We build mass spectrometers and electron microscopes, and each instrument needs a backing pump that stands in its frame and runs day and night. We want our own oil-sealed rotary vane vacuum pump, complete with motor and control electronics, at 3,000 a year.

1. Pumping speed of at least 40 m³/h of air at inlet pressures of 1 to 10 mbar, the same on 50 and 60 Hz mains.
2. Ultimate pressure at the inlet of 0.1 mbar or lower.
3. Single-phase supply, 200 to 240 V, from a 10 A socket. Continuous duty in a room at 12 to 40 °C.
4. The bay is 460 mm long, 330 mm wide and 290 mm high. Everything but hoses and cables must fit in it.
5. No more than 40 kg ready to run, and liftable by one hook.
6. Both connections are DN25 KF. The inlet faces up, and the exhaust faces the front with its axis 199 mm above the floor. They lie 127 mm apart sideways.
7. It pumps air and nitrogen with traces of solvent, no corrosives.
8. When the pump stops or the mains fails, neither air nor oil may reach the instrument through it.
9. No visible oil mist at the exhaust. A neglected filter must not block the pump.
10. Oil level, oil change and filter change from the front, in the bay. A service engineer replaces wearing parts with hand tools and leaves the motor in place.
11. Remote start, a ready signal and an RS-232 link, on nine-pin sockets at the rear.
12. Protection to IP20.

This is a mid-priced product: cost matters, but a failed pump stops an expensive instrument.

---

**What the numbers ask for**

Leakage past the vanes costs pumping speed, so I aim well above 40 m³/h displaced. At 1,450 rpm, three cells of 190 cm³ give 190 × 3 × 1,450 × 60 = 49.6 m³/h.

The hardest point for the motor is roughing, near an inlet pressure of 0.31 bar. Adiabatic work there is 30.8 kPa × 0.0138 m³/s × 1.4 = 595 W. A 750 W motor leaves the rest for friction and gives 750 / 152 rad/s = 4.9 N·m.

A clogged exhaust filter may put 0.5 bar gauge in the oil case. With vacuum on the other side, vanes and rotor then see 1.5 bar.

**Fitting pump, oil and electronics into 460 mm**

| Choice | Taken | Rejected, and why |
|---|---|---|
| Speed | direct drive, 1,450 rpm | 2,900 rpm halves the chamber's length, but vane tips run at 15 m/s instead of 7.6 |
| Vanes | three | two in the same chamber displace about 44 m³/h, too little room for leakage |
| Supply | inverter | a motor straight on the mains runs a fifth faster at 60 Hz |
| Inverter's place | beside the motor | behind it, the 140 mm box makes the 415 mm row 555 mm long |

Pump and motor therefore lie in line, with the oil case and inverter as a second row. One stage should do for 0.1 mbar. A second would add a chamber and a plate.

**A chamber that seals on 0.04 mm**

The bore is 100 mm, the chamber 108 mm long and the rotor 79.92 mm across. The rotor sits 10 mm off centre and leaves 0.04 mm at the closest point, between outlet and inlet. Its end play is 0.1 mm. Body and plates are grey iron because it grows nearly as the steel rotor does. An aluminium body 40 K warmer would add 11 × 10⁻⁶ × 108 × 40 = 0.05 mm of end play.

The rear plate lies in the honed bore with 0.01 mm a side. The front plate sits on two dowels, so the gap returns after service. Needle bearings run directly on the 20 mm journals.

The vane slots pass 17 mm beside the rotor's axis. That clears the journals and allows a vane 38 mm deep, of which at least 15 mm stays in the slot at full stroke. Radial slots would have to stop outside the journals, about 30 mm deep. Rotation and the oil beneath push the vanes out, so there are no vane springs.

**Letting gas out and keeping oil in place**

Gas leaves through three 12 mm ports under a 0.2 mm reed with three fingers. The reed rolls onto a stop of 67 mm radius and lifts 3 mm over the ports. Its stress is 193,000 × 0.2 / (2 × 67) = 290 MPa. A sill in the case keeps a pool of oil over it.

Air pressure on the sump lifts oil through a drilling and a 1 mm hole to the slot roots. The way rises above the highest oil level, so none runs in by gravity. Each shaft seal has two opposed lips, one against air and one against oil.

**A stop must not reach the instrument**

A light disc under the inlet is shut by a weak spring, and then by the pressure difference. It opens 6.5 mm. The ring round the open disc has 467 mm² against 452 mm² in the 24 mm inlet bore, so the valve, once fully open, is not the narrowest place. It cracks at an estimated 0.04 mbar and opens fully at 0.35, which is why spring load and disc weight matter.

**Materials and processes at 3,000 a year**

| Pieces | Material | Process | What it asks of the shape |
|---|---|---|---|
| Pump body, front plate | grey iron | sand casting, machining, grinding | 1.5° draft, 2.5 mm stock |
| Rear plate | grey iron | turning, grinding | round outline |
| Rotor | 16MnCr5 | turning, slotting, hardening, grinding | slots open at both ends |
| Vanes | phenolic laminate | milling | plain section |
| Reed, stop | 301 spring steel, DC01 | cut from sheet, stop bent | rounded reed roots |
| Oil case, inlet housing | A356 | gravity die casting, machining | 2° draft; a sand core in the case |
| End cover | A380 | die casting, machining | near-even walls, 3.5 to 5 mm |
| Valve disc, guide | 6061-T6, 303 stainless | turning | round sections |
| Cowls | DC01, 1 mm | deep drawing, painting | large corner radii |
| Fans, filter cap | PA6-GF30 | injection moulding | draft |
| Coupling hubs, spider | 6061-T6, polyurethane | turning and milling; moulding | through keyway; flat parting face |
| Gaskets | aramid fibre jointing | die cutting | flat outlines |
| Inverter box | 304 stainless, 1.5 mm | laser cutting, bending | holes clear of bends |
| Heat sink | 6063-T6 | extrusion | one constant section |

**What is bought**

I buy the motor with its second shaft end, needle bearings, lip seals, O-rings, mist cartridge with 0.5 bar bypass, inlet screen, plugs, sight glass, feet, lifting eye, power module, axial fan, filtered mains inlet and signal sockets.

**Building it from the bore outwards**

1. Rear plate, bearing, seal, rotor and coupling hub go in from the front as one unit. The 40 mm hub passes the web's 63 mm hole, and four screws hold the plate from behind.
2. Oiled vanes and the front plate follow. Nothing is shimmed.
3. Reed, stop, oil jet, inlet valve and inlet housing are fitted.
4. The spider and the motor follow. Four tie rods hold the motor, then fans and cowls go on.
5. The inverter box is mounted, wired and earthed.
6. The oil case, complete with filter and end cover, is bolted on over its gasket.

**Against the brief**

| Need | Verdict |
|---|---|
| 40 m³/h at 1 to 10 mbar | not shown at 1 mbar, and to be tested; 49.6 displaced, and the inverter sets the speed on either mains. But if the inlet valve takes the 0.35 mbar that opens it fully, 49.6 × 0.65 = 32 m³/h is left at 1 mbar, before leakage. Its drop at part lift must be worked out, and the spring made softer if the speed falls short |
| 0.1 mbar | to be tested; the inlet valve's cracking pressure adds to the chamber's |
| Supply | to be tested; by calculation 1,200 VA / 200 V = 6 A |
| Continuous duty, 12 to 40 °C | to be tested |
| Bay | met: 418 × 291 × 257 mm, over signal sockets, screw heads and inlet |
| 40 kg, one hook | mass met: 34.8 kg, or 35.7 if the litre of oil counts on top. That is 350 N on an eye laid out for 700 N; the hanging angle is to be tested |
| Ports | met: DN25 KF, 127 mm apart, exhaust at 199 mm |
| Air, nitrogen, solvent traces | to be tested for life; FKM is used at the shaft seals and valve |
| No air or oil back on stopping | to be tested |
| Mist, neglected filter | to be tested; the cartridge has a bypass |
| Service | met for oil and filter, all at the front; the drain is about 36 mm above the floor and needs a shallow tray. Missed for the spider, the rear bearing and the rear seal, which need the motor off. Vanes come out past the front plate with the motor in place, but the cowl's screws are radial, so that job is done outside the bay. Before release the rear plate must come free to the front with the motor on. Or may the motor come off for these three parts? The model doesn't have this change yet: its rear plate is still screwed on from behind. |
| Remote and serial sockets | fitted at the rear; function to be tested |
| IP20 | to be tested with the probe; cowl grilles have 7 mm holes |
| Mid price | not costed |

**Trade-offs and open points**

- The oil feed has no shut-off valve. After a stop under vacuum, an estimated third of a cell of oil enters before the return jet has vented the chamber. I can't accept that yet: if tests show oil at the inlet valve or a hard restart, the feed must get a shut-off valve.
- While roughing, the inverter holds 750 W by slowing the pump.
- The valve springs must be sorted by load.
- The drain leaves about 30 ml in the sump, whose floor lies 1.5 mm below it.
- The serial port takes its negative level from the host's idle line, so an unusual host may not talk to it. This stays open: the board needs its own negative supply, unless you can confirm that your instruments' ports work without one.

The inverter's mains side is only calculated so far. Its insulation, earth bond and behaviour in a short circuit have to be tested before any pump is delivered.

design.py (build123d, millimetres) builds the pieces and their assembly, and ends with product, the parts list, where each made piece names the folder of its shop programs. Its other words: bodies: what moves as one, the first standing still; joins: how the copies of a body hold; joints: a tree, each at 0 in the pose drawn; after: joints that move first; holds_by: the pair that keeps a setting, or hand, or load; stops: copies that meet at the end of a range; followers: pushed along until they touch; springs: their two ends; cables: drawn only; order: each copy with the way it comes from, and how far; show: about six seconds of the product at work; along: threaded on before the wire is fixed; limbs: a latch, tab or flap that bends as part of its piece; yearly: how many are made in a year; spec: the ratings, loads, sizes and flows of such a product; harnesses: wires and cables with their ends, holds and runs, cut to length; fills: oil, gas, sand, potting or vacuum in a vessel, not drawn. Part 1 of 3:

FILE: design.py
"""Single-stage oil-sealed rotary vane vacuum pump, 40 m3/h, with its inverter."""
import math
from functools import cache
from typing import NamedTuple

from build123d import *


X, Y, Z = Vector(1, 0, 0), Vector(0, 1, 0), Vector(0, 0, 1)
CUT = Mode.SUBTRACT
UPRIGHT = (Align.CENTER, Align.CENTER, Align.MIN)


class Holes(NamedTuple):
    """Like holes: their mouths, way in, size and depth. With a pitch they are tapped."""
    at: list
    along: Vector
    d: float
    depth: float
    pitch: float = 0
    through: bool = False
    lead: float = 0  # how far before its mouth a slanted hole begins
    point: float = 0  # the drill's point, in a plain blind hole


def polar(r, angle):
    return r * math.cos(math.radians(angle)), r * math.sin(math.radians(angle))


def slope(angle):
    return math.tan(math.radians(angle))


def square(pitch, u=0, v=0):
    return [(u + i * pitch / 2, v + j * pitch / 2) for i, j in ((-1, -1), (1, -1), (1, 1), (-1, 1))]


BORE, CHAMBER, ECCENTRIC, SEAL_ANGLE, GAP = 100, 108, 10, 45, 0.04
SX, SZ = polar(ECCENTRIC, SEAL_ANGLE)
END_PLAY = 0.1  # between three sizes that are ground to 0.01 each; heat takes 0.04
ROTOR_R, ROTOR_HALF = BORE / 2 - ECCENTRIC - GAP, (CHAMBER - END_PLAY) / 2
VANE_ANGLES, VANE_T, VANE_H, VANE_L = (0, 120, 240), 6, 38, CHAMBER - 0.2  # hot, the laminate grows 0.1 more than iron
SLOT_W, SLOT_OFFSET, SLOT_FLOOR = 6.1, 17, -4  # the vanes trail, and go in oiled; the rotation and the oil under them push them out
JOURNAL, CUP_D, CUP_W, CUP_AT, SEAL_D, SEAL_W = 20, 26, 12, 2.5, 30, 7  # HK2012 needle cups, lip seals in DIN 3760 seats
CUP_SEAT, LEAD_IN = CUP_D - 0.02, 0.8  # 26 N6; a stepped mandrel that lands on the seal's floor sets the cup's depth
RELIEF_D, RELIEF = 48, 3  # lets the oil pass from slot to slot, and to the bearings
FAN_SEAT_D, FAN_FLAT, FAN_SEAT, FAN_SHOULDER = 14, 5.5, 18, 82
DRIVE_D, DRIVE_SHOULDER, KEY, KEY_L, KEY_FLOOR, KEYWAY_TOP = 19, 77, 6, 14, 6, 12.3  # diameter of an IEC 80 shaft, DIN 6885 key
HUB_D, HUB_L, JAW_L, JAW_R, JAW_ANGLES, HUB_GAP, SPIDER_LEG = 40, 16, 11, 11, (90, 210, 330), 12, 7  # jaw coupling
PLATE_D, PLATE_T, PLATE_HUB_D, PLATE_HUB, PLATE_CIRCLE = 155, 10, 44, 24, 60.5  # its rim keeps fingers from the fan
PLATE_GROOVE, PLATE_BACK, PLATE_FLATS, SPOT_D = (52.6, 55.4, 1.5), 12, 148, 11  # the vise holds it by the flats
PLUG_T, PLUG_CIRCLE, PLUG_GROOVE = 22, 39, (44.6, 47.4, 1.5)  # the rear plate lies in the bore
PLUG_R = BORE / 2 - 0.01  # ground, so that the honed bore centres it
DOWEL_D, DOWEL_L, DOWEL_SLIP, PLATE_DOWELS, PLUG_DOWEL = 5, 16, 5.02, (0, 180), 135  # they keep the rotor's gap when a plate is refitted
PLATE_ANGLES, PLUG_ANGLES = (45, 135, 225, 315), (0, 90, 180, 270)

# Pump body: its origin is on the bore's axis, under the inlet
BODY_AT = Vector(0, 0, 90)
SAND_DRAFT, STOCK, SKIM = 1.5, 2.5, 0.5
FRONT, REAR, WEB, WEB_HOLE, SPIGOT = -68, 86, 70, 63, 110
PLUG_SEAT = FRONT + CHAMBER + PLUG_T
BARREL_X, BARREL_R, FIN_T, FIN_ROOT, FIN_LOW = 2, 69, 4.5, 37, 73
FINS = [(-68, 53), (-53.5, 68), (-35, 76), (-14.5, 76), (6, 76), (26.5, 76), (47, 76), (65.5, 68)]  # x, tip
FIN_ENDS = [(-55, 0.75), (-38, 1), (60, 1), (84, 0.75)]  # y, and the outline's size there: the fins run out straight
INLET_X, INLET_PAD, INLET_BASE, INLET_PITCH, PORT_D, PORT_DEEP = -3, 84, 71, 58, 40, 44
INLET_GROOVE = (27, 30.4, 1.9)
INLET_CHANNEL = (57, 30, 90, 66)  # radius, width, start, arc: it keeps a cell open to the inlet until it is largest
OUTLET_CHANNEL = (54, 48, -12, 42)  # leads past the rotor to the exhaust ports
EYE, EYE_SEAT, BODY_FOOT, FOOT_SEAT = (15, 55, 78), 26, (-51.5, 0, -65), 22
FLANGE_BACK, FLANGE, FLANGE_HALF, FLANGE_LOW, FLANGE_HIGH, NUT_LAND = 88, 102, 49, -61, 79, 9.5
STUDS = [(y, z) for z in (70, -51) for y in (-36.5, 36.5)]
SEAT, CHEST_W, CHEST_H, CHEST_Z, CHEST_R = 69, 56, 50, 8, 8.5  # valve chest
SILL, WINDOW_H, RISER = 28, 12, 11  # the sill of the case's window dams a pool of oil over the reed
RISER_Z = SILL + WINDOW_H - CHEST_H / 2
PORT_YS, PORT_Z, REED_YS, REED_Z = (-16, 0, 16), 18, (-12, 12), -8
REED_T, REED_ROOT, STOP_T, STOP_W, STOP_FLAT, STOP_L = 0.2, 11, 2, 47, 6, 7
STOP_R, STOP_ANGLE = 65, 18
# The feed lifts sump oil 23 over its highest level and through the rear plate into its relief, so none runs in at rest.
# Stopped under vacuum, the metering hole passes a third of a cell until the return jet has vented the chamber
FEED, FEED_ANGLE, FEED_DEEP, FEED_R, METER = (39, 17), -20, 8, 28.5, 1
FEED_MOUTH = Vector(BORE / 2, FRONT + CHAMBER + FEED_DEEP).rotate(Axis.Y, FEED_ANGLE)
RETURN = (-12, -30)  # the closed cell sucks the filter's oil back through a jet
COWL_ANGLES, COWL_SCREW_Y, LUG_END = (60, 195, 300), -58, -49
TIES = [polar(70, a) for a in PLATE_ANGLES]

# Cowls and fans
COWL_T, MESH, MESH_PITCH, MESH_R = 1, 7, 9.5, 43  # square-hole grilles
MESH_HOLES = [(i * MESH_PITCH, j * MESH_PITCH) for i in range(-5, 6) for j in range(-5, 6) if math.hypot(i, j) * MESH_PITCH < MESH_R]
PUMP_COWL, PUMP_COWL_END = (85, 78, 42), -130.5  # radius, length, corner
COWL_SEAT = PUMP_COWL[0] - COWL_T - 0.1
MOTOR_COWL, MOTOR_COWL_END, NOTCH = (76, 80, 48), 284.5, (60, 72.5)
MOTOR_COWL_ANGLES, MOTOR_COWL_SCREW = (37, 127, 217, 307), 134
FAN_R, FAN_H, FAN_WALL, FAN_BLADES = 60, 21, 2.5, 9

BODY_HOLES = dict(
    plate=Holes([(x, FRONT, z) for x, z in (polar(PLATE_CIRCLE, a) for a in PLATE_ANGLES)], Y, 6, 15, 1),
    web=Holes([(x, WEB, z) for x, z in (polar(PLUG_CIRCLE, a) for a in PLUG_ANGLES)], -Y, 6.6, WEB - PLUG_SEAT, 0, True),
    ties=Holes([(SX + x, REAR, SZ + z) for x, z in TIES], -Y, 5, 13.5, 0.8),
    dowels=Holes([(x, FRONT, z) for x, z in (polar(PLATE_CIRCLE, a) for a in PLATE_DOWELS)], Y, DOWEL_D, DOWEL_L / 2 + 2, point=0.9),
    web_dowel=Holes([(x, WEB, z) for x, z in [polar(PLUG_CIRCLE, PLUG_DOWEL)]], -Y, DOWEL_SLIP, WEB - PLUG_SEAT, 0, True),
    inlet=Holes([(x, y, INLET_PAD) for x, y in square(INLET_PITCH, INLET_X)], -Z, 6, 14, 1),
    eye=Holes([EYE], -Z, 8, 15, 1.25),
    foot=Holes([BODY_FOOT], Z, 6, 12, 1),
    studs=Holes([(FLANGE, y, z) for y, z in STUDS], -X, 9, FLANGE - FLANGE_BACK, 0, True),
    ports=Holes([(SEAT, y, PORT_Z) for y in PORT_YS], -X, 12, 28, 0, True),
    reed=Holes([(SEAT, y, REED_Z) for y in REED_YS], -X, 4, 8, 0.7),
    feed=Holes([(FLANGE, *FEED)], (FEED_MOUTH - (FLANGE, *FEED)).normalized(), 6, 60, 0, True, 1),
    oil=Holes([(FLANGE, *RETURN)], -X, 6.8, 67, 0, True),
    jet=Holes([(FLANGE - 5, *RETURN)], -X, 8, 11, 1.25),
    cowl=[Holes([Vector(SX, COWL_SCREW_Y, SZ) + way * (PUMP_COWL[0] - COWL_T)], -way, 4, 9, 0.7)
          for way in (X.rotate(Axis.Y, -a) for a in COWL_ANGLES)])
PLATE_SCREWS = Holes([(*polar(PLATE_CIRCLE, a), PLATE_T) for a in PLATE_ANGLES], -Z, 6.6, PLATE_T, 0, True)
PLATE_PINS = Holes([(*polar(PLATE_CIRCLE, a), PLATE_BACK) for a in PLATE_DOWELS], -Z, DOWEL_SLIP, PLATE_BACK, 0, True)
PLUG_HOLES = dict(
    dowel=BODY_HOLES["dowels"]._replace(at=[(*polar(PLUG_CIRCLE, -PLUG_DOWEL), PLUG_T)], along=-Z),
    screws=Holes([(*polar(PLUG_CIRCLE, a), PLUG_T) for a in PLUG_ANGLES], -Z, 6, 14, 1),
    feed=Holes([(*polar(BORE / 2, FEED_ANGLE), FEED_DEEP)], -X.rotate(Axis.Z, FEED_ANGLE), 4, BORE / 2 - FEED_R + 2, point=1.2),
    meter=Holes([(*polar(FEED_R, FEED_ANGLE), RELIEF)], Z, METER, FEED_DEEP - RELIEF, 0, True))
REED_HOLES = Holes([(y, 0, 0) for y in REED_YS], Z, 4.5, STOP_T)
FAN_THREAD = Holes([(0, 0, FAN_SHOULDER + FAN_SEAT)], -Z, 5, 12, 0.8)
HUB_SCREW = Holes([(HUB_D / 2, 0, HUB_L / 2)], -X, 5, 9, 0.8, True)

# Ports to ISO 2861 DN25 KF, and the anti-suckback valve
KF_R, KF_RIM, KF_RECESS_R, KF_RECESS, KF_TUBE_R = 20, 3, 13.1, 2.5, 14
KF_ROOT = KF_RIM + (KF_R - KF_TUBE_R) * slope(15)
INLET_H, INLET_T, INLET_R, SCREEN_R, SCREEN_SEAT = 83, 10, 12, 12.5, 4.5
INLET_CONE = [(KF_TUBE_R, 62), (30, 12), (33, 12), (33, INLET_T)]
INLET_SCREWS = Holes([(x, y, 4) for x, y in square(INLET_PITCH)], -Z, 6.6, 4, 0, True)
VALVE_ROOM_R, VALVE_SEAT, THROAT_R, VALVE_R, VALVE_T, FACE_T, FACE_W, STEM_D, STEM_L = 23, 20, 18, 19.5, 1.2, 1, 4, 5, 18
GUIDE_R, GUIDE_T, GUIDE_BOSS_R, GUIDE_TOP = 25, 3, 4, 10.5
PILOT_R, PILOT = 7.4, 0.8  # steps on guide and disc centre the spring
GUIDE_HOLES = Holes([(*polar(14, a), 0) for a in range(0, 360, 60)], -Z, 11.5, GUIDE_T, 0, True)
VALVE_REST = VALVE_SEAT - VALVE_T - FACE_T  # the spring holds it shut; 0.04 mbar cracks it and 0.35 opens it fully
VALVE_SPRING, FILTER_SPRING = (0.35, 16, VALVE_REST), (1.6, 24, 22)  # wire, outside, fitted length
STUB_L, STUB_COLLAR_R, STUB_COLLAR = 23.5, 15, 2
STUB_THREAD, STUB_SCREW, STUB_BORE, STUB_SOCKET = 24, 14, 17, 14  # a hexagon key in its mouth tightens it
STUB_SEAL = (27, 1.5)  # counterbore round the O-ring in its thread relief; the collar seats on the case
JET_HEAD_D, JET_HEAD, JET_L, JET_BORE, JET_ORIFICE, JET_SLOT = 11, 4, 8, 3, 0.4, 1.5

# Oil case: its origin is on the parting plane, level with the bore
CASE_AT = Vector(164, 0, BODY_AT.Z)
DIE_DRAFT, WALL, FLOOR, FRONT_WALL = 2, 4.5, 6.5, 10
GASKET = 0.8
CASE_LEFT, CASE_RIGHT, CASE_FRONT, CASE_REAR, CASE_LOW, CASE_TOP = -58, 45, -93.5, 132.5, -67.5, 133
PAD, PAD_STOCK, CAST_FRONT = FLANGE + GASKET - CASE_AT.X, 1.5, CASE_FRONT - 4
RIB_H, RIB_W, RIB_YS, SPINE = 2, 4, [112.5 - 30 * k for k in range(7)], 8
SIDE_FINS, SIDE_FIN_ANGLE = [(85, 108 - 15.5 * k) for k in range(10)], 26
SHELF, BULKHEAD = 45, 96  # filter chamber
RETURN_WAY, FEED_WAY = [(-20, SHELF + 2.5), (-39, SHELF + 2.5), (-39, RETURN[1]), RETURN], [(FEED[0], -35), FEED]  # grooves cast in the pad
WAY_W, WAY_DEEP, WEEP = 5, 3, (0, -13)  # the weep hole empties the reed's pool at an oil change
CAP_X, CAP_Z, CAP_D, CAP_H = 9, 74, 64, 10  # it passes the KF clamp on the exhaust
CAP_THREAD, CAP_PITCH, CAP_SKIRT, CAP_WALL, CAP_SEAL, CAP_HEX, CAP_TOP = 55, 2, 12, 3.5, (60.4, 1.5), 30, 15
FILTER_D, FILTER_NECK, FILTER_SUNK, KNOB_D = 50, 28, 15.5, 20  # fingers pull the mist filter by its knob
RAIL_XS, RAIL_H, RAIL_END = (CAP_X - 14.5, CAP_X + 14.5), 9, 80  # two bored rails carry it to its seat
FILTER_BORE = [(d / 2, y) for d, *ends in ((CAP_SEAL[0], CASE_FRONT, CASE_FRONT + CAP_SEAL[1]),
                                           (CAP_THREAD, CASE_FRONT + CAP_SEAL[1], CASE_FRONT + FRONT_WALL + 3),
                                           (CAP_THREAD - CAP_PITCH, CASE_FRONT + FRONT_WALL + 3),
                                           (FILTER_D + 1, CASE_FRONT + FRONT_WALL + 10, BULKHEAD),
                                           (FILTER_NECK + 2, BULKHEAD), (FILTER_NECK, BULKHEAD + 1.8, BULKHEAD + 10)) for y in ends]
STUB_X, STUB_Z = INLET_X + 127 - CASE_AT.X, 199 - CASE_AT.Z
COVER_X, COVER_Z, COVER_W, COVER_H, COVER_T, COVER_DOME, COVER_BOSS, COVER_WALL = -7, -13, 98, 106, 5, 8, 16.5, 3.5
OPENING, GLASS_SEAL, GLASS_SEAL_SET = (60, 93, 8), 2, 1.6
COVER_SCREWS = [(x, z) for x in (-41, 41) for z in (-44, 0, 44)]
COVER_HOLES = dict(
    screws=Holes([(x, y, COVER_T) for x, y in COVER_SCREWS], -Z, 6.6, COVER_T, 0, True),
    fill=Holes([(-14, 33, COVER_BOSS)], -Z, 20, 12, 1.5, True),
    glass=Holes([(0, 0, COVER_BOSS)], -Z, 24, 12, 1.5, True),
    drain=Holes([(0, -40.5, COVER_BOSS)], -Z, 12, 12, 1.5, True))

# Motor: its origin is on the shaft, in the flange's face
MOTOR_AT = BODY_AT + (SX, REAR, SZ)
FRAME_R, FRAME_L, SHIELD_END, TIE_SEAT, MOTOR_FAN = 58, 122, 150, 140, 154
MOTOR_FINS = [(6, 69), (18, 68), (30, 66), (41, 63)]  # offset, tip
FOOT_PADS = (39, 89)
TERMINAL_FLOOR, TERMINAL_X, TERMINAL_Y, TERMINAL_W, TERMINAL_H, TERMINAL_PITCH, SPACER_T, LEAD_HOLE = 61, 83, 83, 82, 86, 70, 5, 24
MOTOR_FAN_THREAD = FAN_THREAD._replace(at=[(0, 0, MOTOR_FAN + FAN_SEAT)])
PROP_AT, FOOT_H, FOOT_D, FOOT_STUD = (68, 91.5, -TERMINAL_H / 2), 25, 20, 10  # feet
PROP_L = MOTOR_AT.Z + PROP_AT[2] - FOOT_H

# Inverter box: its origin is the lower front corner on the motor's side
BOX_W, BOX_D, BOX_H, SHEET, BEND_R, SEAM = 114, 140, 181, 1.5, 1.5, 0.2
FOLD, LEADS = SHEET + BEND_R, (29, 52)
BOX_AT = MOTOR_AT + (TERMINAL_X + SPACER_T, TERMINAL_Y - LEADS[0], -LEADS[1])
EAR, EAR_SCREW, SENSOR, SENSOR_CABLE = 23, (-17, 157), (115, 116), 3.6
TAB_W, TAB_L, TAB_SCREW, TAB_XS, LIP, CLINCH_HOLE = 10, 15, 10, (24, 92), 16, 4.2
GRILLE_AT, GRILLE_IN, GRILLE_PITCH, GRILLE_SLOT, GRILLE_ROWS, SPOKE = (64.5, 70), 15, 4.4, 2.8, 7, 1.8
BLOWER, BLOWER_T, BLOWER_PITCH = 92, 25, 82.5
BLOWER_THREADS = Holes([(x, y, BLOWER_T) for x, y in square(BLOWER_PITCH)], -Z, 5, 10, 1.8, True)  # the screws cut them
FRONT_SCREWS = [(x, z) for x in TAB_XS for z in (TAB_SCREW, BOX_H - TAB_SCREW)]
REAR_SCREWS = [(GRILLE_AT[0], BOX_H - TAB_SCREW), *((x, TAB_SCREW) for x in TAB_XS)]
SIDE_SCREWS = [[(y, z) for z in (27, BOX_H - 27)] for y in (BOX_D - TAB_SCREW, TAB_SCREW)]  # the cover comes off by these alone
TAB_HOLES = [Holes([(x, SHEET, z) for x, z in FRONT_SCREWS], Y, CLINCH_HOLE, SHEET, 0, True),
             Holes([(x, BOX_D - SHEET, z) for x, z in REAR_SCREWS], -Y, CLINCH_HOLE, SHEET, 0, True)]
LIP_HOLES = [Holes([(BOX_W - SHEET, y, z) for y, z in row], -X, CLINCH_HOLE, SHEET, 0, True) for row in SIDE_SCREWS]
MAINS_AT, MAINS_CUT, MAINS_PITCH, MAINS_PINS = (81, 35), (27.5, 20), 40, [(-7, -2, 15), (7, -2, 15), (0, 2, 18)]  # IEC 60320 C14
MAINS_CAN, MAINS_TABS, MAINS_DEEP = (50, 34, 56), {"L": (-12, -7), "N": (12, -7), "PE": (0, 9)}, 64  # its filter
DSUBS, DSUB_CUT, DSUB_PITCH = [(80, 100), (80, 128)], (19.6, 11.2), 25  # IEC 60807 nine-pin
DSUB_PINS = {n: ((n - 3) * 2.77, 1.42) if n < 6 else ((n - 7.5) * 2.77, -1.42) for n in range(1, 10)}
MAINS_HOLES = Holes([(MAINS_AT[0] + s * MAINS_PITCH / 2, BOX_D, MAINS_AT[1]) for s in (-1, 1)], -Y, 3.4, SHEET, 0, True)
MAINS_THREADS = Holes([(s * MAINS_PITCH / 2, 0, 0) for s in (-1, 1)], -Z, 3, 7, 0.5)
JACK_HOLES = Holes([(x + s * DSUB_PITCH / 2, BOX_D, z) for x, z in DSUBS for s in (-1, 1)], -Y, 3.2, SHEET, 0, True)
JACK_THREAD = Holes([(0, 0, 5)], -Z, 2.85, 4, 0.635, True)  # 4-40 UNC, for the cable's thumbscrews
EARTH_HOLES = Holes([(80, BOX_D, 70), (98, BOX_D, 82)], -Y, 4, SHEET, 0, True)  # studs for the mains' earth and the motor's
BOARD_AT, BOARD_W, BOARD_H, BOARD_T = (12, 7, 8), 126, 164, 1.6
BOARD_SCREWS = [(u, v) for u in (5, BOARD_W - 5) for v in (5, BOARD_H - 5)] + [(BOARD_W - 5, 58), (84, 5), (39.5, 37)]  # three by choke and capacitor
BOARD_HOLES = [((y - BOARD_AT[1], z - BOARD_AT[2]), d) for (y, z), d in ((LEADS, 16), (SENSOR, 8))]  # for the motor's leads
FUSE_AT = (26, 28)  # the peg of its holder
MODULE_AT, MODULE_H, MODULE_PITCH, MODULE_ACCESS = (44, 112), 5.4, 38, 7  # its screws' heads pass the board
SINK_W, SINK_L, SINK_H, SINK_BASE, SINK_FINS, SINK_FIN_T = 65, 50, 36, 8, 8, 2
SINK_EAR, SINK_EAR_T, SINK_STAND = 9, 4, 8  # four screws clamp sink, spacers and board to the chassis
MODULE_STAND = SINK_STAND - MODULE_H
SINK_HOLES = Holes([(s * MODULE_PITCH / 2, 0, 0) for s in (-1, 1)], Z, 3, SINK_BASE, 0.5, True)
POST_HOLES = Holes([(i * (SINK_W + SINK_EAR) / 2, j * (SINK_L / 2 - 5), SINK_EAR_T) for i, j in square(2)], -Z, 3.4, SINK_EAR_T, 0, True)
MODULE_LEADS = [(MODULE_AT[0] + 0.1 + u, MODULE_AT[1] - 12.6) for u in (-20.6, -15.9, -11.2, -6.5, 0, 6.5, 11.2, 15.9, 20.6)]
MODULE_SCREWS, POSTS = ([(MODULE_AT[0] + x, MODULE_AT[1] + y) for x, y, _ in h.at] for h in (SINK_HOLES, POST_HOLES))
STANDOFF_HOLES = Holes([(0, BOARD_AT[1] + u, BOARD_AT[2] + v) for u, v in BOARD_SCREWS + POSTS], X, CLINCH_HOLE, SHEET, 0, True)

EAR_BOSS = BOX_AT + (SHEET, *EAR_SCREW) - CASE_AT
CASE_HOLES = dict(
    studs=Holes([(PAD, y, z) for y, z in STUDS], X, 8, 16, 1.25),
    feed=Holes([(PAD, *FEED_WAY[0])], X, 6, 10, 0, True),
    weep=Holes([(PAD, *WEEP)], X, 1.5, 10, 0, True),
    drip=Holes([(PAD, *RETURN_WAY[0])], X, 2.5, 10, 0, True),
    ear=Holes([EAR_BOSS], X, 4, 8, 0.7),
    cover=Holes([(COVER_X + x, CASE_FRONT, COVER_Z + z) for x, z in COVER_SCREWS], Y, 6, 12, 1),
    stub=Holes([(STUB_X, CASE_FRONT, STUB_Z)], Y, STUB_THREAD, 16, 1.5, True),
    feet=Holes([(31, y, BODY_FOOT[2]) for y in (-57, 113)], Z, 6, 12, 1))
LOCK_WASHERS = {3: (3.2, 6, 0.4), 4: (4.3, 8, 0.5), 5: (5.3, 10, 0.6), 6: (6.4, 11, 0.7)}  # DIN 6798, pressed flat


# Features that several pieces share
def on(point, way):
    """The place whose z axis points along way."""
    return Plane(point, x_dir=Y if abs(Vector(way).X) > 0.01 else X, z_dir=way).location


def block(x0, x1, y0, y1, z0, z1, mode=Mode.ADD):
    with Locations(((x0 + x1) / 2, (y0 + y1) / 2, (z0 + z1) / 2)):
        Box(abs(x1 - x0), abs(y1 - y0), abs(z1 - z0), mode=mode)


def rod(at, along, d, length, mode=Mode.ADD):
    with Locations(on(at, along)):
        Cylinder(d / 2, length, align=UPRIGHT, mode=mode)


def turned(profile):
    with BuildPart() as part:
        with BuildSketch(Plane.XZ):
            Polygon(*profile, align=None)
        revolve(axis=Axis.Z)
    return part.part


def ring(bore, d, length):
    return turned([(bore / 2, 0), (d / 2, 0), (d / 2, length), (bore / 2, length)])


def seal_groove(at, along, inner, outer, depth):
    with Locations(on(at, along)):
        add(ring(2 * inner, 2 * outer, depth), mode=CUT)


def lead_in(at, along, d):
    """A 30 degree chamfer in a bore's mouth."""
    with Locations(on(at, along)):
        Cone(d / 2 + LEAD_IN * slope(30), d / 2, LEAD_IN, align=UPRIGHT, mode=CUT)


def flange(start, out, up, width, leg, t=SHEET, r=BEND_R, angle=90):
    """A bend and its flat leg, from the middle of an edge of the sheet's outer face."""
    with BuildSketch(Plane(Vector(start) + up * (r + t), x_dir=out, z_dir=out.cross(up))) as section:
        Polygon((0, 0), polar(r + 20, -90), polar(r + 20, angle - 90), align=None)
        Circle(r + t, mode=Mode.INTERSECT)
        Circle(r, mode=CUT)
        with Locations(Rot(Z=angle) * Pos(leg / 2, -r - t / 2)):
            Rectangle(leg, t)
    extrude(section.sketch, width / 2, both=True)


def drill(*groups):
    """The drill goes three pitches past a blind thread."""
    for h in groups:
        r, core, end = h.d / 2, (h.d - h.pitch) / 2, h.depth + 3 * h.pitch
        tip = [(core, h.depth), (core, end), (0, end + core * slope(20))] if h.pitch and not h.through else [(0, h.depth + h.point)]
        tool = turned([(0, -h.lead), (r, -h.lead), (r, h.depth), *tip])
        with Locations(*[on(p, h.along) for p in h.at]):
            add(tool, mode=CUT)


def drafted(plane, u0, u1, v0, v1, below, above, corner, edge, draft):
    """A rounded block that narrows both ways from a parting plane."""
    with BuildPart() as part:
        for height in (h for h in (below, above) if h):
            with BuildSketch(plane):
                with Locations(((u0 + u1) / 2, (v0 + v1) / 2)):
                    RectangleRounded(u1 - u0, v1 - v0, corner)
            extrude(amount=height, taper=draft)
            fillet(part.faces().sort_by(Axis((0, 0, 0), plane.z_dir * height))[-1].edges(), edge)
    return part.part


def lug(x0, x1, y0, y1, below, above, corner=6):
    return drafted(Plane.XY, x0, x1, y0, y1, below, above, corner, 2, SAND_DRAFT)


def shell(x0, x1, y0, y1, z0, z1, edge=4):
    return drafted(Plane.YZ, y0, y1, z0, z1, x0, x1, edge + 2.5, edge, DIE_DRAFT)


def kf_rim(face):
    return [(KF_R, face), (KF_R, face - KF_RIM), (KF_TUBE_R, face - KF_ROOT)]


def kf_recess(face):
    return [(KF_RECESS_R, face), (KF_RECESS_R, face - KF_RECESS)]


def screw_end(d, pitch, length):
    """A thread under z = 0, from its chamfered tip to its relief."""
    r, root, relief = d / 2, d / 2 - 0.8 * pitch, math.ceil(2 * pitch)
    return [(root, -length), (r, 0.8 * pitch - length), (r, -relief), (root, -relief), (root, 0)]


# Pump unit
@cache
def body_casting():
    """The outside of the body as cast."""
    with BuildPart() as fin_ends:
        for y, size in FIN_ENDS:
            tips = [(x * size, (tip + 2) * size) for x, tip in [(-75, 45), *FINS[:3], *FINS[-2:], (80, 55)]]
            with BuildSketch(Plane.XZ.offset(-y)):
                Polygon(*tips, *[(x, -z) for x, z in reversed(tips)], align=None)
        loft(ruled=True)
    with BuildPart() as part:
        with BuildSketch(Plane.XZ) as section:
            with Locations((BARREL_X, 0)):
                Circle(BARREL_R)
            Rectangle(-FINS[0][0], 2 * FIN_ROOT, align=(Align.MAX, Align.CENTER))
            for x, tip in FINS:
                half, root, low = FIN_T / 2, FIN_T / 2 + tip * slope(SAND_DRAFT), -min(tip, FIN_LOW)
                Polygon((x - half, tip), (x - root, 0), (x - half, low), (x + half, low), (x + root, 0), (x + half, tip), align=None)
            fillet([v for v in section.vertices() if abs(v.Y) > 1], 1.8)
        extrude(amount=REAR, both=True)
        add(fin_ends.part, mode=Mode.INTERSECT)
        rod((BARREL_X, FRONT - 6, 0), Y, 2 * BARREL_R, REAR - FRONT + 12)
        add(lug(SX - 58, SX + 58, REAR - 19, REAR + 12, SZ - 57, SZ + 57))  # motor flange
        add(lug(INLET_X - 38.5, INLET_X + 38.5, -38.5, 38.5, 0, INLET_PAD + STOCK, 9))
        add(lug(EYE[0] - 13.5, EYE[0] + 13.5, EYE[1] - 13.5, EYE[1] + 13.5, 0, EYE[2] + STOCK, 13))
        add(lug(BODY_FOOT[0] - 18, BODY_FOOT[0] + 18, -13, 13, BODY_FOOT[2] - STOCK, 0, 5))
        add(lug(FLANGE_BACK - 3.5, FLANGE + 4.5, -FLANGE_HALF - 1.5, FLANGE_HALF + 1.5, FLANGE_LOW, FLANGE_HIGH, 5))
        add(lug(45, 95, -35, 35, -39, 42))  # neck round the valve chest
        add(lug(55, 83, 20, 74, -FIN_ROOT, FIN_ROOT, 12))
        add(drafted(Plane.XY, 76, 84, 5, 66, 0, FINS[0][1], 3.8, 2, SAND_DRAFT))
        add(lug(77, 92, 5, FLANGE_HALF + 0.5, -FIN_ROOT, 50, 5))
        with BuildSketch(Plane.YZ.offset(FINS[-1][0])) as arch:
            Polygon((-14, 30), (14, 30), (12, 60), (-12, 60), align=None)
            fillet(arch.vertices().group_by(Axis.Y)[-1], 11)
        extrude(amount=25)
        for x0, x1, below, above in ((37, 59, 0, 87), (-80, -55, -25, 0), (37, 59, -75, 0)):  # cowl lugs
            add(lug(x0, x1, FRONT - 12, LUG_END, below, above))
        add(lug(-120, 130, FRONT - 4.5, REAR + 4.5, -100, 100), mode=Mode.INTERSECT)
    return part.part


def channel(radius, width, start, arc):
    """A cored hollow in the bore's wall."""
    with BuildPart() as part:
        with BuildSketch(Plane.XY.rotated((0, -start, 0))):
            with Locations((radius - 10, 0)):
                RectangleRounded(20, width, 5)
        revolve(axis=Axis((0, 0, 0), -Y), revolution_arc=arc)
    return part.part


def make_pump_body():
    with BuildPart() as part:
        add(body_casting())
        block(-100, FLANGE, FRONT, REAR, -100, 100, Mode.INTERSECT)
        with BuildSketch(Plane.XZ.offset(-FRONT)):  # the lugs' tips take the cowl
            with Locations((SX, SZ)):
                Circle(PUMP_COWL[0] + 15)
                Circle(COWL_SEAT, mode=CUT)
            with Locations((FLANGE, 0)):
                Rectangle(50, 200, mode=CUT)
        extrude(amount=FRONT - LUG_END, mode=CUT)
        block(INLET_X - 40, INLET_X + 40, -40, 40, INLET_PAD, 100, CUT)
        rod(EYE, Z, EYE_SEAT, 10, CUT)
        rod(BODY_FOOT, -Z, FOOT_SEAT, 10, CUT)
        for (_, z), way in ((STUDS[0], 1), (STUDS[-1], -1)):  # lands for the nuts
            block(FLANGE_BACK - 5, FLANGE_BACK, -55, 55, z - way * NUT_LAND, way * 100, CUT)
        rod((0, FRONT, 0), Y, BORE, PLUG_SEAT - FRONT, CUT)
        with Locations(on((0, FRONT, 0), Y)):
            Cone(BORE / 2 + 0.3, BORE / 2, 0.8, align=UPRIGHT, mode=CUT)
        rod((0, FRONT, 0), Y, WEB_HOLE, REAR - FRONT, CUT)
        rod((SX, WEB, SZ), Y, SPIGOT, REAR - WEB, CUT)
        lead_in((SX, REAR, SZ), -Y, SPIGOT)
        add([channel(*INLET_CHANNEL), channel(*OUTLET_CHANNEL)], mode=CUT)
        rod((INLET_X, 0, INLET_PAD), -Z, PORT_D, PORT_DEEP, CUT)
        rod((INLET_X, 0, INLET_PAD), -Z, 2 * GUIDE_R, GUIDE_T, CUT)
        seal_groove((INLET_X, 0, INLET_PAD), -Z, *INLET_GROOVE)
        for floor, z in ((SEAT, CHEST_Z), (FLANGE - RISER, RISER_Z)):
            with BuildSketch(Plane.YZ.offset(floor)):
                with Locations((0, z)):
                    RectangleRounded(CHEST_W, CHEST_H, CHEST_R)
            extrude(amount=FLANGE - floor, mode=CUT)
        rod(BODY_HOLES["jet"].at[0], X, JET_HEAD_D + 1, 10, CUT)
        drill(*[h for name, h in BODY_HOLES.items() if name != "cowl"], *BODY_HOLES["cowl"])
    return part.part


def plate_casting():
    with BuildPart() as part:
        with BuildSketch(Plane.XY.offset(-STOCK)):
            with Locations((SX, SZ)):
                Circle(PLATE_D / 2)
                Rectangle(PLATE_D + 2, PLATE_FLATS, mode=Mode.INTERSECT)
        extrude(amount=PLATE_BACK + STOCK, taper=SAND_DRAFT)
        with BuildSketch(Plane.XY.offset(PLATE_BACK)):
            with Locations((SX, SZ)):
                Circle(PLATE_HUB_D / 2)
        extrude(amount=PLATE_HUB + STOCK - PLATE_BACK, taper=5)
        fillet(part.edges().filter_by(GeomType.CIRCLE).sort_by(SortBy.RADIUS)[1], 3)
    return part.part


def bearing_bore(x, y, length):
    rod((x, y, 0), Z, CUP_SEAT, length, CUT)
    rod((x, y, 0), Z, RELIEF_D, RELIEF, CUT)
    rod((x, y, length), -Z, SEAL_D, SEAL_W, CUT)
    lead_in((x, y, length), -Z, SEAL_D)
    lead_in((x, y, length - SEAL_W), -Z, CUP_SEAT)


def make_front_plate():
    with BuildPart() as part:
        add(plate_casting())
        rod((0, 0, 0), Z, 2 * PLATE_D, PLATE_HUB, Mode.INTERSECT)
        for mouth in PLATE_SCREWS.at:
            rod(mouth, Z, SPOT_D, 5, CUT)
        seal_groove((0, 0, 0), Z, *PLATE_GROOVE)
        bearing_bore(SX, SZ, PLATE_HUB)
        drill(PLATE_SCREWS, PLATE_PINS)
    return part.part


PLUG_SIDE = [(PLUG_R - 0.8, PLUG_T), (PLUG_R, PLUG_T - 0.8), (PLUG_R, 0)]


def make_rear_plate():
    with BuildPart() as part:
        add(turned([(0, PLUG_T), *PLUG_SIDE, (0, 0)]))
        seal_groove((0, 0, PLUG_T), -Z, *PLUG_GROOVE)
        bearing_bore(SX, -SZ, PLUG_T)
        drill(*PLUG_HOLES.values())
    return part.part


def shaft_end(d, shoulder, length):
    """A seat and the journal behind it, from the tip inward; the chamfer leads the lip seal on."""
    r, j = d / 2 - 0.01, JOURNAL / 2
    lead = min(1, j - d / 2 - 0.2)
    return [(r - 0.5, shoulder + length), (r, shoulder + length - 0.5), (r, shoulder), (j - lead, shoulder), (j, shoulder - 3 * lead)]


def fan_flat(shoulder):
    block(FAN_FLAT, 10, -10, 10, shoulder, shoulder + FAN_SEAT, CUT)


def keyway(tip):
    with BuildSketch(Plane.YZ.offset(KEY_FLOOR)) as slot:
        with Locations((0, tip)):
            SlotOverall(2 * KEY_L + 1, KEY, rotation=90)
    extrude(slot.sketch, KEY, mode=CUT)


ROTOR_FAN_END = [*shaft_end(FAN_SEAT_D, FAN_SHOULDER, FAN_SEAT), (JOURNAL / 2, ROTOR_HALF), (ROTOR_R, ROTOR_HALF)]
ROTOR_DRIVE_END = [(r, -z) for r, z in [*shaft_end(DRIVE_D, DRIVE_SHOULDER, HUB_L), *ROTOR_FAN_END[-2:]]]


def make_rotor():
    with BuildPart() as part:
        add(turned([(0, ROTOR_FAN_END[0][1]), *ROTOR_FAN_END, *reversed(ROTOR_DRIVE_END), (0, ROTOR_DRIVE_END[0][1])]))
        with BuildSketch():
            with PolarLocations(0, len(VANE_ANGLES)), Locations((SLOT_FLOOR, SLOT_OFFSET)):
                Rectangle(BORE / 2, SLOT_W, align=(Align.MIN, Align.CENTER))
        extrude(amount=CHAMBER, both=True, mode=CUT)
        fan_flat(FAN_SHOULDER)
        keyway(-DRIVE_SHOULDER - HUB_L)
        drill(FAN_THREAD)
    return part.part


def make_vane():
    """Its origin is the middle of the round tip."""
    with BuildPart() as part:
        block(VANE_T / 2 - VANE_H, 0, -VANE_T / 2, VANE_T / 2, -VANE_L / 2, VANE_L / 2)
        Cylinder(VANE_T / 2, VANE_L)
    return part.part


def spider_outline(centre_r):
    with BuildSketch() as star:
        Circle(centre_r)
        for angle in JAW_ANGLES:
            Rectangle(SPIDER_LEG, 2 * HUB_D, rotation=angle)
    return star.sketch


def make_coupling_hub():
    with BuildPart() as part:
        Cylinder(HUB_D / 2, HUB_L + JAW_L, align=UPRIGHT)
        with BuildSketch(Plane.XY.offset(HUB_L)):
            add(spider_outline(JAW_R))
            for angle in JAW_ANGLES:  # room for the other hub's jaws
                Polygon((0, 0), polar(HUB_D, angle + 30), polar(HUB_D, angle + 90), align=None)
        extrude(amount=JAW_L, mode=CUT)
        rod((0, 0, 0), Z, DRIVE_D, HUB_L, CUT)
        block(0, KEYWAY_TOP, -KEY / 2, KEY / 2, 0, HUB_L, CUT)
        drill(HUB_SCREW)
    return part.part


def make_spider():
    with BuildPart() as part:
        with BuildSketch():
            add(spider_outline(JAW_R - 0.5))
            Circle(HUB_D / 2, mode=Mode.INTERSECT)
            Circle(5, mode=CUT)
        extrude(amount=JAW_L)
        chamfer(part.faces().sort_by(Axis.Z)[-1].outer_wire().edges(), 1.5)  # leads the motor's jaws in
    return part.part


def make_fan():
    with BuildPart() as part:
        with BuildSketch(Plane.XY.offset(FAN_WALL)):
            with PolarLocations((FAN_R + 24) / 2, FAN_BLADES):
                Rectangle(FAN_R - 26, FAN_WALL)
        extrude(amount=FAN_H - FAN_WALL, taper=1)
        Cylinder(FAN_R, FAN_WALL, align=UPRIGHT)
        with BuildSketch():
            Circle(FAN_SEAT_D / 2 + 3.3)
        extrude(amount=FAN_SEAT + 0.2, taper=1)
        with BuildSketch():
            Circle(FAN_SEAT_D / 2 + 0.05)
            with Locations((FAN_FLAT + 0.05, 0)):
                Rectangle(5, FAN_SEAT_D, align=(Align.MIN, Align.CENTER), mode=CUT)
        extrude(amount=FAN_H, taper=-0.6, mode=CUT)
    return part.part


def cup(radius, length, corner, start=0):
    with BuildPart() as part:
        rod((0, 0, start), Z, 2 * radius, length)
        fillet(part.edges().sort_by(Axis.Z)[0], corner)
    return part.part


def cowl_holes(cowl, angles, z):
    return [Holes([(*polar(cowl[0] + 1, a), z)], -X.rotate(Axis.Z, a), 4.5, 3, 0, True) for a in angles]


def cowl_shell(cowl, holes):
    radius, length, corner = cowl
    with BuildPart() as part:
        add(cup(radius, length, corner))
        add(cup(radius - COWL_T, length, corner - COWL_T, COWL_T), mode=CUT)
        with Locations(*MESH_HOLES):
            Box(MESH, MESH, corner, mode=CUT)
        drill(*holes)
    return part.part


PUMP_COWL_HOLES = cowl_holes(PUMP_COWL, [-a for a in COWL_ANGLES], COWL_SCREW_Y - PUMP_COWL_END)
MOTOR_COWL_HOLES = cowl_holes(MOTOR_COWL, MOTOR_COWL_ANGLES, MOTOR_COWL_END - REAR - MOTOR_COWL_SCREW)


def make_pump_cowl():
    return cowl_shell(PUMP_COWL, PUMP_COWL_HOLES)


def make_motor_cowl():
    with BuildPart() as part:
        add(cowl_shell(MOTOR_COWL, MOTOR_COWL_HOLES))
        block(NOTCH[0], 100, -100, 100, NOTCH[1], 100, CUT)  # clears the terminal housing
    return part.part


def make_reed():
    """Three fingers over the exhaust ports; its origin is between the screws."""
    with BuildPart() as part:
        with BuildSketch() as outline:
            Rectangle(STOP_W + 2, REED_ROOT)
            with Locations(*[(y, (PORT_Z - REED_Z) / 2) for y in PORT_YS]):
                Rectangle(9, PORT_Z - REED_Z)
            with Locations(*[(y, PORT_Z - REED_Z) for y in PORT_YS]):
                Circle(7.4)
            fillet([v for v in outline.vertices() if v.Y < PORT_Z - REED_Z - 1], 1.2)
        extrude(amount=REED_T)
        drill(REED_HOLES)
    return part.part


def make_reed_stop():
    with BuildPart() as part:
        block(-STOP_W / 2, STOP_W / 2, -REED_ROOT / 2, STOP_FLAT, 0, STOP_T)
        flange((0, STOP_FLAT, 0), Y, Z, STOP_W, STOP_L, STOP_T, STOP_R, STOP_ANGLE)
        drill(REED_HOLES)
    return part.part


INLET_BORE = [(SCREEN_R, INLET_H - KF_RECESS), (SCREEN_R, INLET_H - SCREEN_SEAT), (INLET_R, INLET_H - SCREEN_SEAT)]
VALVE_ROOM = [(VALVE_ROOM_R, 0), (VALVE_ROOM_R, VALVE_SEAT), (THROAT_R, VALVE_SEAT), (INLET_R, VALVE_SEAT + 12)]


def inlet_base(stock):
    with BuildPart() as part:
        with BuildSketch(Plane.XY.offset(-STOCK)):
            RectangleRounded(INLET_BASE + 1, INLET_BASE + 1, 7)
        extrude(amount=INLET_T + STOCK, taper=DIE_DRAFT)
        split(bisect_by=Plane.XY.offset(-stock))
    return part.part


def make_inlet_housing():
    with BuildPart() as part:
        add(inlet_base(0))
        add(turned([(0, INLET_H), *kf_rim(INLET_H), *INLET_CONE, (0, INLET_T)]))
        add(turned([(0, INLET_H), *kf_recess(INLET_H), *INLET_BORE, *reversed(VALVE_ROOM), (0, 0)]), mode=CUT)
        for mouth in INLET_SCREWS.at:
            rod(mouth, Z, 11, INLET_T, CUT)
        drill(INLET_SCREWS)
    return part.part


STEM_R = STEM_D / 2 - 0.05
VALVE_PROFILE = [(STEM_R - 0.5, -STEM_L), (STEM_R, 0.5 - STEM_L), (STEM_R, -PILOT), (PILOT_R, -PILOT), (PILOT_R, 0), (VALVE_R, 0), (VALVE_R, VALVE_T)]
GUIDE_PROFILE = [(GUIDE_BOSS_R - 0.5, GUIDE_TOP), (GUIDE_BOSS_R, GUIDE_TOP - 0.5), (GUIDE_BOSS_R, PILOT), (PILOT_R, PILOT), (PILOT_R, 0),
                 (GUIDE_R + 0.03, 0), (GUIDE_R + 0.03, -GUIDE_T)]
STUB_PROFILE = [*screw_end(STUB_THREAD, 1.5, STUB_SCREW), (STUB_COLLAR_R, 0), (STUB_COLLAR_R, STUB_COLLAR), (KF_TUBE_R, STUB_COLLAR),
                *reversed(kf_rim(STUB_L))]
JET_PROFILE = [*screw_end(8, 1.25, JET_L), (JET_HEAD_D / 2, 0), (JET_HEAD_D / 2, JET_HEAD)]
PROP_PROFILE = [*screw_end(6, 1, FOOT_STUD), (8, 0), (8, PROP_L)]
PROP_THREAD = Holes([(0, 0, PROP_L)], -Z, 6, FOOT_STUD + 2, 1)
JET_LAND = 2 - JET_L


def make_valve_disc():
    return turned([(0, -STEM_L), *VALVE_PROFILE, (0, VALVE_T)])


def make_valve_face():
    return ring(2 * (VALVE_R - FACE_W), 2 * VALVE_R, FACE_T)


def make_valve_guide():
    with BuildPart() as part:
        add(turned([(STEM_D / 2, GUIDE_TOP), *GUIDE_PROFILE, (STEM_D / 2, -GUIDE_T)]))
        drill(GUIDE_HOLES)
    return part.part


def coil(wire, outside, length):
    return ring(outside - 2 * wire, outside, length)


def make_valve_spring():
    return coil(*VALVE_SPRING)


def make_filter_spring():
    return coil(*FILTER_SPRING)


def make_oil_jet():
    with BuildPart() as part:
        add(turned([(JET_ORIFICE / 2, -JET_L), *JET_PROFILE, (JET_BORE / 2, JET_HEAD), (JET_BORE / 2, JET_LAND),
                    (JET_ORIFICE / 2, JET_LAND - (JET_BORE - JET_ORIFICE) / 2 * slope(20))]))
        block(-JET_HEAD_D, JET_HEAD_D, -JET_SLOT / 2, JET_SLOT / 2, JET_HEAD - JET_SLOT, JET_HEAD, CUT)
    return part.part


def make_motor_prop():
    with BuildPart() as part:
        add(turned([(0, -FOOT_STUD), *PROP_PROFILE, (0, PROP_L)]))
        drill(PROP_THREAD)
    return part.part


# Oil case
def make_exhaust_stub():
    with BuildPart() as part:
        add(turned([(0, -STUB_SCREW), *STUB_PROFILE, *kf_recess(STUB_L), (0, STUB_L - KF_RECESS)]))
        rod((0, 0, STUB_L), -Z, STUB_BORE, STUB_L + STUB_SCREW, CUT)
        hexagon(STUB_BORE + 0.1, STUB_L - STUB_SOCKET, STUB_L, CUT)
    return part.part


def case_crown():
    """The spine and the ribs to its left, between sunk panels."""
    edges = [CASE_REAR + 10, *RIB_YS[:-1], CASE_FRONT + 3]
    with BuildPart() as part:
        add(shell(CASE_LEFT + 0.5, SPINE + 2, CAST_FRONT + 0.3, CASE_REAR - 0.3, CASE_TOP - 20, CASE_TOP + RIB_H, 5))
        with BuildSketch(Plane((0, 0, CASE_TOP), z_dir=Z.rotate(Axis.Y, -DIE_DRAFT), x_dir=X.rotate(Axis.Y, -DIE_DRAFT)).offset(RIB_H + 0.2)):
            for rear, front in zip(edges, edges[1:]):
                with Locations((1 - SPINE - 35, (rear + front) / 2)):
                    RectangleRounded(70, rear - front - RIB_W, 3.5)
        extrude(amount=-RIB_H - 0.7, taper=30, mode=CUT)
    return part.part


def case_rib():
    """One of the ribs that run from the spine over the right side."""
    with BuildPart() as part:
        for y, rise in ((-RIB_W / 2 - 1.8, -0.5), (-RIB_W / 2, RIB_H - 0.1), (RIB_W / 2, RIB_H - 0.1), (RIB_W / 2 + 1.8, -0.5)):
            x, top, fall = CASE_RIGHT + rise, CASE_TOP + rise, (CASE_RIGHT + rise) * slope(DIE_DRAFT)
            with BuildSketch(Plane.XZ.offset(y)) as section:
                Polygon((0, CASE_LOW + 6), (x, CASE_LOW + 6 + fall), (x, top - fall), (0, top), align=None)
                fillet(section.vertices().group_by(Axis.X)[-1].sort_by(Axis.Y)[-1], 4 + rise)
        loft(ruled=True)
    return part.part


@cache
def case_casting():
    """The outside of the case as cast."""
    with BuildPart() as part:
        add(shell(CASE_LEFT, CASE_RIGHT, CAST_FRONT, CASE_REAR, CASE_LOW, CASE_TOP))
        add(case_crown())
        add(shell(-SPINE, SPINE, CASE_REAR - 15, CASE_REAR + 1, CASE_LOW + 5, CASE_TOP + 1, 1.5))
        with Locations(*[(0, y, 0) for y in (*RIB_YS, CASE_FRONT + 2.5)]):
            add(case_rib())
        with BuildSketch(Plane.YZ.offset(CASE_LEFT + 1)):
            with Locations(*SIDE_FINS):
                SlotOverall(70, 6, rotation=-SIDE_FIN_ANGLE)
        extrude(amount=-5.5, taper=18)
        with BuildSketch(Plane.YZ.offset(CASE_LEFT + 1)):
            with Locations((0, (FLANGE_LOW + FLANGE_HIGH) / 2)):
                RectangleRounded(2 * FLANGE_HALF + 2, FLANGE_HIGH - FLANGE_LOW + 1, 6)
        extrude(amount=PAD - PAD_STOCK - CASE_LEFT - 1, taper=5)
        for a, b in [*zip(RETURN_WAY, RETURN_WAY[1:]), FEED_WAY]:
            with BuildSketch(Plane.YZ.offset(PAD - PAD_STOCK)):
                SlotCenterPoint((Vector(a) + Vector(b)) / 2, b, WAY_W)
            extrude(amount=PAD_STOCK + WAY_DEEP, taper=10, mode=CUT)
        with Locations(on((CASE_LEFT + 4, 101, 116), -X)):
            Cone(10, 9, 10, align=UPRIGHT)  # spare port, left shut
        with Locations(on(EAR_BOSS, X)):
            Cone(6.6, 7.3, 14.5, align=UPRIGHT)
    return part.part


def case_window():
    with BuildSketch() as window:
        with Locations((0, SILL + WINDOW_H / 2)):
            RectangleRounded(CHEST_W, WINDOW_H, 5)
    return window.sketch


def case_room(prints=1):
    """The sand core: sump, rising duct and filter chamber, with its prints."""
    left, right, front, low, top = CASE_LEFT + WALL, CASE_RIGHT - WALL, CASE_FRONT + FRONT_WALL, CASE_LOW + FLOOR, CASE_TOP - WALL
    with BuildPart() as part:
        add(shell(left, right, front, CASE_REAR - WALL, low, top, 3))
        block(-70, 70, CASE_FRONT, BULKHEAD + WALL, SHELF - WALL, SHELF, CUT)
        block(-70, 70, BULKHEAD - 1.5, BULKHEAD + WALL + 2, SHELF - WALL, CASE_TOP, CUT)
        for x in RAIL_XS:
            block(x - WALL / 2, x + WALL / 2, CASE_FRONT, RAIL_END, SHELF, SHELF + RAIL_H, CUT)
        block(-26, -26 + WALL, -45, 45, -5, SHELF, CUT)  # baffle before the window
        for name, d, length in (("studs", 16, 24), ("cover", 13, 19), ("feet", 14, 19)):
            for mouth in CASE_HOLES[name].at:
                rod(mouth, CASE_HOLES[name].along, d, length, CUT)
        rod((CAP_X, BULKHEAD - 5, CAP_Z), Y, FILTER_NECK - 4, 15)
        rod((CAP_X, CAST_FRONT - prints, CAP_Z), Y, CAP_THREAD - 6, prints + 20)
        with BuildSketch(Plane.XZ.offset(prints - CAST_FRONT)):
            with Locations((COVER_X, COVER_Z)):
                RectangleRounded(*OPENING)
        extrude(amount=-prints - 20)
        with BuildSketch(Plane.YZ.offset(PAD - 1.5 - prints)):
            add(case_window())
        extrude(amount=prints + 12)
    return part.part


def make_oil_case():
    with BuildPart() as part:
        add(case_casting())
        add(case_room(), mode=CUT)
        block(-80, 60, CASE_FRONT, 140, -80, 140, Mode.INTERSECT)
        block(PAD - 5, PAD, -FLANGE_HALF - 2, FLANGE_HALF + 2, FLANGE_LOW - 5, FLANGE_HIGH + 5, CUT)
        rod(CASE_HOLES["stub"].at[0], Y, *STUB_SEAL, CUT)
        with Locations(on((CAP_X, 0, CAP_Z), Y)):
            add(turned([(0, CASE_FRONT), *FILTER_BORE, (0, FILTER_BORE[-1][1])]), mode=CUT)
        for foot in CASE_HOLES["feet"].at:
            rod(foot, -Z, FOOT_SEAT, 5, CUT)
        drill(*CASE_HOLES.values())
    return part.part


def make_case_gasket():
    with BuildPart() as part:
        with BuildSketch():
            with Locations((0, (FLANGE_LOW + FLANGE_HIGH) / 2)):
                RectangleRounded(2 * FLANGE_HALF, FLANGE_HIGH - FLANGE_LOW, 5)
            add(case_window(), mode=CUT)
            with Locations(*STUDS, FEED, RETURN, WEEP):
                Circle(4.5, mode=CUT)
        extrude(amount=GASKET)
    return part.part


def cover_room():
    w, h, r = OPENING[0] / 2 + 0.5, OPENING[1] / 2 + 0.5, OPENING[2]
    return drafted(Plane.XY.offset(-SKIM), -w, w, -h, h, 0, COVER_DOME - COVER_WALL + SKIM, r, 1.5, 4)

def cover_casting():
    w, h, r = OPENING[0] + 2 * COVER_WALL + 1, OPENING[1] + 2 * COVER_WALL + 1, OPENING[2] + COVER_WALL
    ports = [COVER_HOLES[name] for name in ("fill", "glass", "drain")]
    base = Plane.XY.offset(-SKIM)
    with BuildPart() as part:
        add(drafted(base, -COVER_W / 2, COVER_W / 2, -COVER_H / 2, COVER_H / 2, 0, COVER_T + SKIM, 8, 1, 3))
        add(drafted(base, -w / 2, w / 2, -h / 2, h / 2, 0, COVER_DOME + SKIM, r, 1.5, 3))
        fillet(part.edges(Select.NEW).filter_by_position(Axis.Z, COVER_T - 0.1, COVER_T + 0.1), 1)
        for port in ports:
            with Locations((*port.at[0][:2], COVER_DOME - COVER_WALL)):
                Cone(port.d / 2 + 4.5, port.d / 2 + 4, COVER_BOSS + SKIM - COVER_DOME + COVER_WALL, align=UPRIGHT)
        add(cover_room(), mode=CUT)
        for port in ports:
            with Locations((*port.at[0][:2], COVER_DOME - COVER_WALL)):
                Cone(port.d / 2 - 1.9, port.d / 2 - 1.1, port.depth + 1, align=UPRIGHT, mode=CUT)
        with BuildSketch(Plane.XY.offset(COVER_DOME)):  # oil level marks
            with Locations(COVER_HOLES["glass"].at[0][:2]), GridLocations(46, 12, 2, 2):
                SlotOverall(9, 2)
        extrude(amount=-0.6, taper=20, mode=CUT)
    return part.part


def make_end_cover():
    with BuildPart() as part:
        add(cover_casting())
        block(-COVER_W, COVER_W, -COVER_H, COVER_H, 0, COVER_BOSS, Mode.INTERSECT)
        drill(*COVER_HOLES.values())
    return part.part


def make_cover_gasket():
    with BuildPart() as part:
        with BuildSketch():
            RectangleRounded(COVER_W, COVER_H, 8)
            RectangleRounded(*OPENING, mode=CUT)
            with Locations(*COVER_SCREWS):
                Circle(3.5, mode=CUT)
        extrude(amount=GASKET)
    return part.part


def cap_room():
    """The spring is seated on ribs in the hollow hexagon, which also stop the filter 1 over its seat."""
    bore, seat, roof = CAP_THREAD / 2 - CAP_WALL, FILTER_SPRING[2] - FILTER_SUNK, CAP_TOP - 3
    with BuildPart() as part:
        add(turned([(0, -CAP_SKIRT), (bore + 0.3, -CAP_SKIRT), (bore, seat - 3.5), (bore - 1.5, seat - 2), (0, seat - 2)]))
        with BuildSketch(Plane.XY.offset(seat - 2)):
            RegularPolygon(FILTER_SPRING[1] / 2 + 0.3, 6, major_radius=False)
        extrude(amount=roof - seat + 2, taper=1)
        for angle in (30, 90, 150):
            with BuildSketch(Plane.XY.offset(roof)):
                Rectangle(CAP_HEX, 1.8, rotation=angle)
            extrude(amount=seat - roof, taper=1, mode=CUT)
    return part.part


def make_filter_cap():
    r, t, deck = CAP_D / 2, CAP_THREAD / 2, CAP_H - 2.5
    with BuildPart() as part:
        add(turned([(0, -CAP_SKIRT), (t - 1, -CAP_SKIRT), (t, 1 - CAP_SKIRT), (t, 0), (r, 0), (r - 0.2, CAP_H - 1.5), (r - 1.2, CAP_H),
                    (r - 2.5, CAP_H), (r - 2.8, CAP_WALL), (t - 0.3, CAP_WALL), (t - 2.5, deck), (0, deck)]))
        with BuildSketch(Plane.XY.offset(deck)):  # for a spanner
            RegularPolygon(CAP_HEX / 2, 6, major_radius=False)
        extrude(amount=CAP_TOP - deck, taper=1)
        add(cap_room(), mode=CUT)
    return part.part


# Inverter
def make_terminal_spacer():
    with BuildPart() as part:
        with BuildSketch():
            RectangleRounded(TERMINAL_W + 7, TERMINAL_H + 10, 2)
            Circle(LEAD_HOLE / 2 + 8, mode=CUT)
            with Locations(*square(TERMINAL_PITCH)):
                Circle(2.75, mode=CUT)
        extrude(amount=SPACER_T)
    return part.part


def grille():
    side = lambda r: r * slope(22.5) - SPOKE / 2 / math.cos(math.pi / 8)
    with BuildSketch() as slots:
        with PolarLocations(0, 8):
            for a in (GRILLE_IN + k * GRILLE_PITCH for k in range(GRILLE_ROWS)):
                b = a + GRILLE_SLOT
                Polygon((a, -side(a)), (b, -side(b)), (b, side(b)), (a, side(a)), align=None)
    return slots.sketch
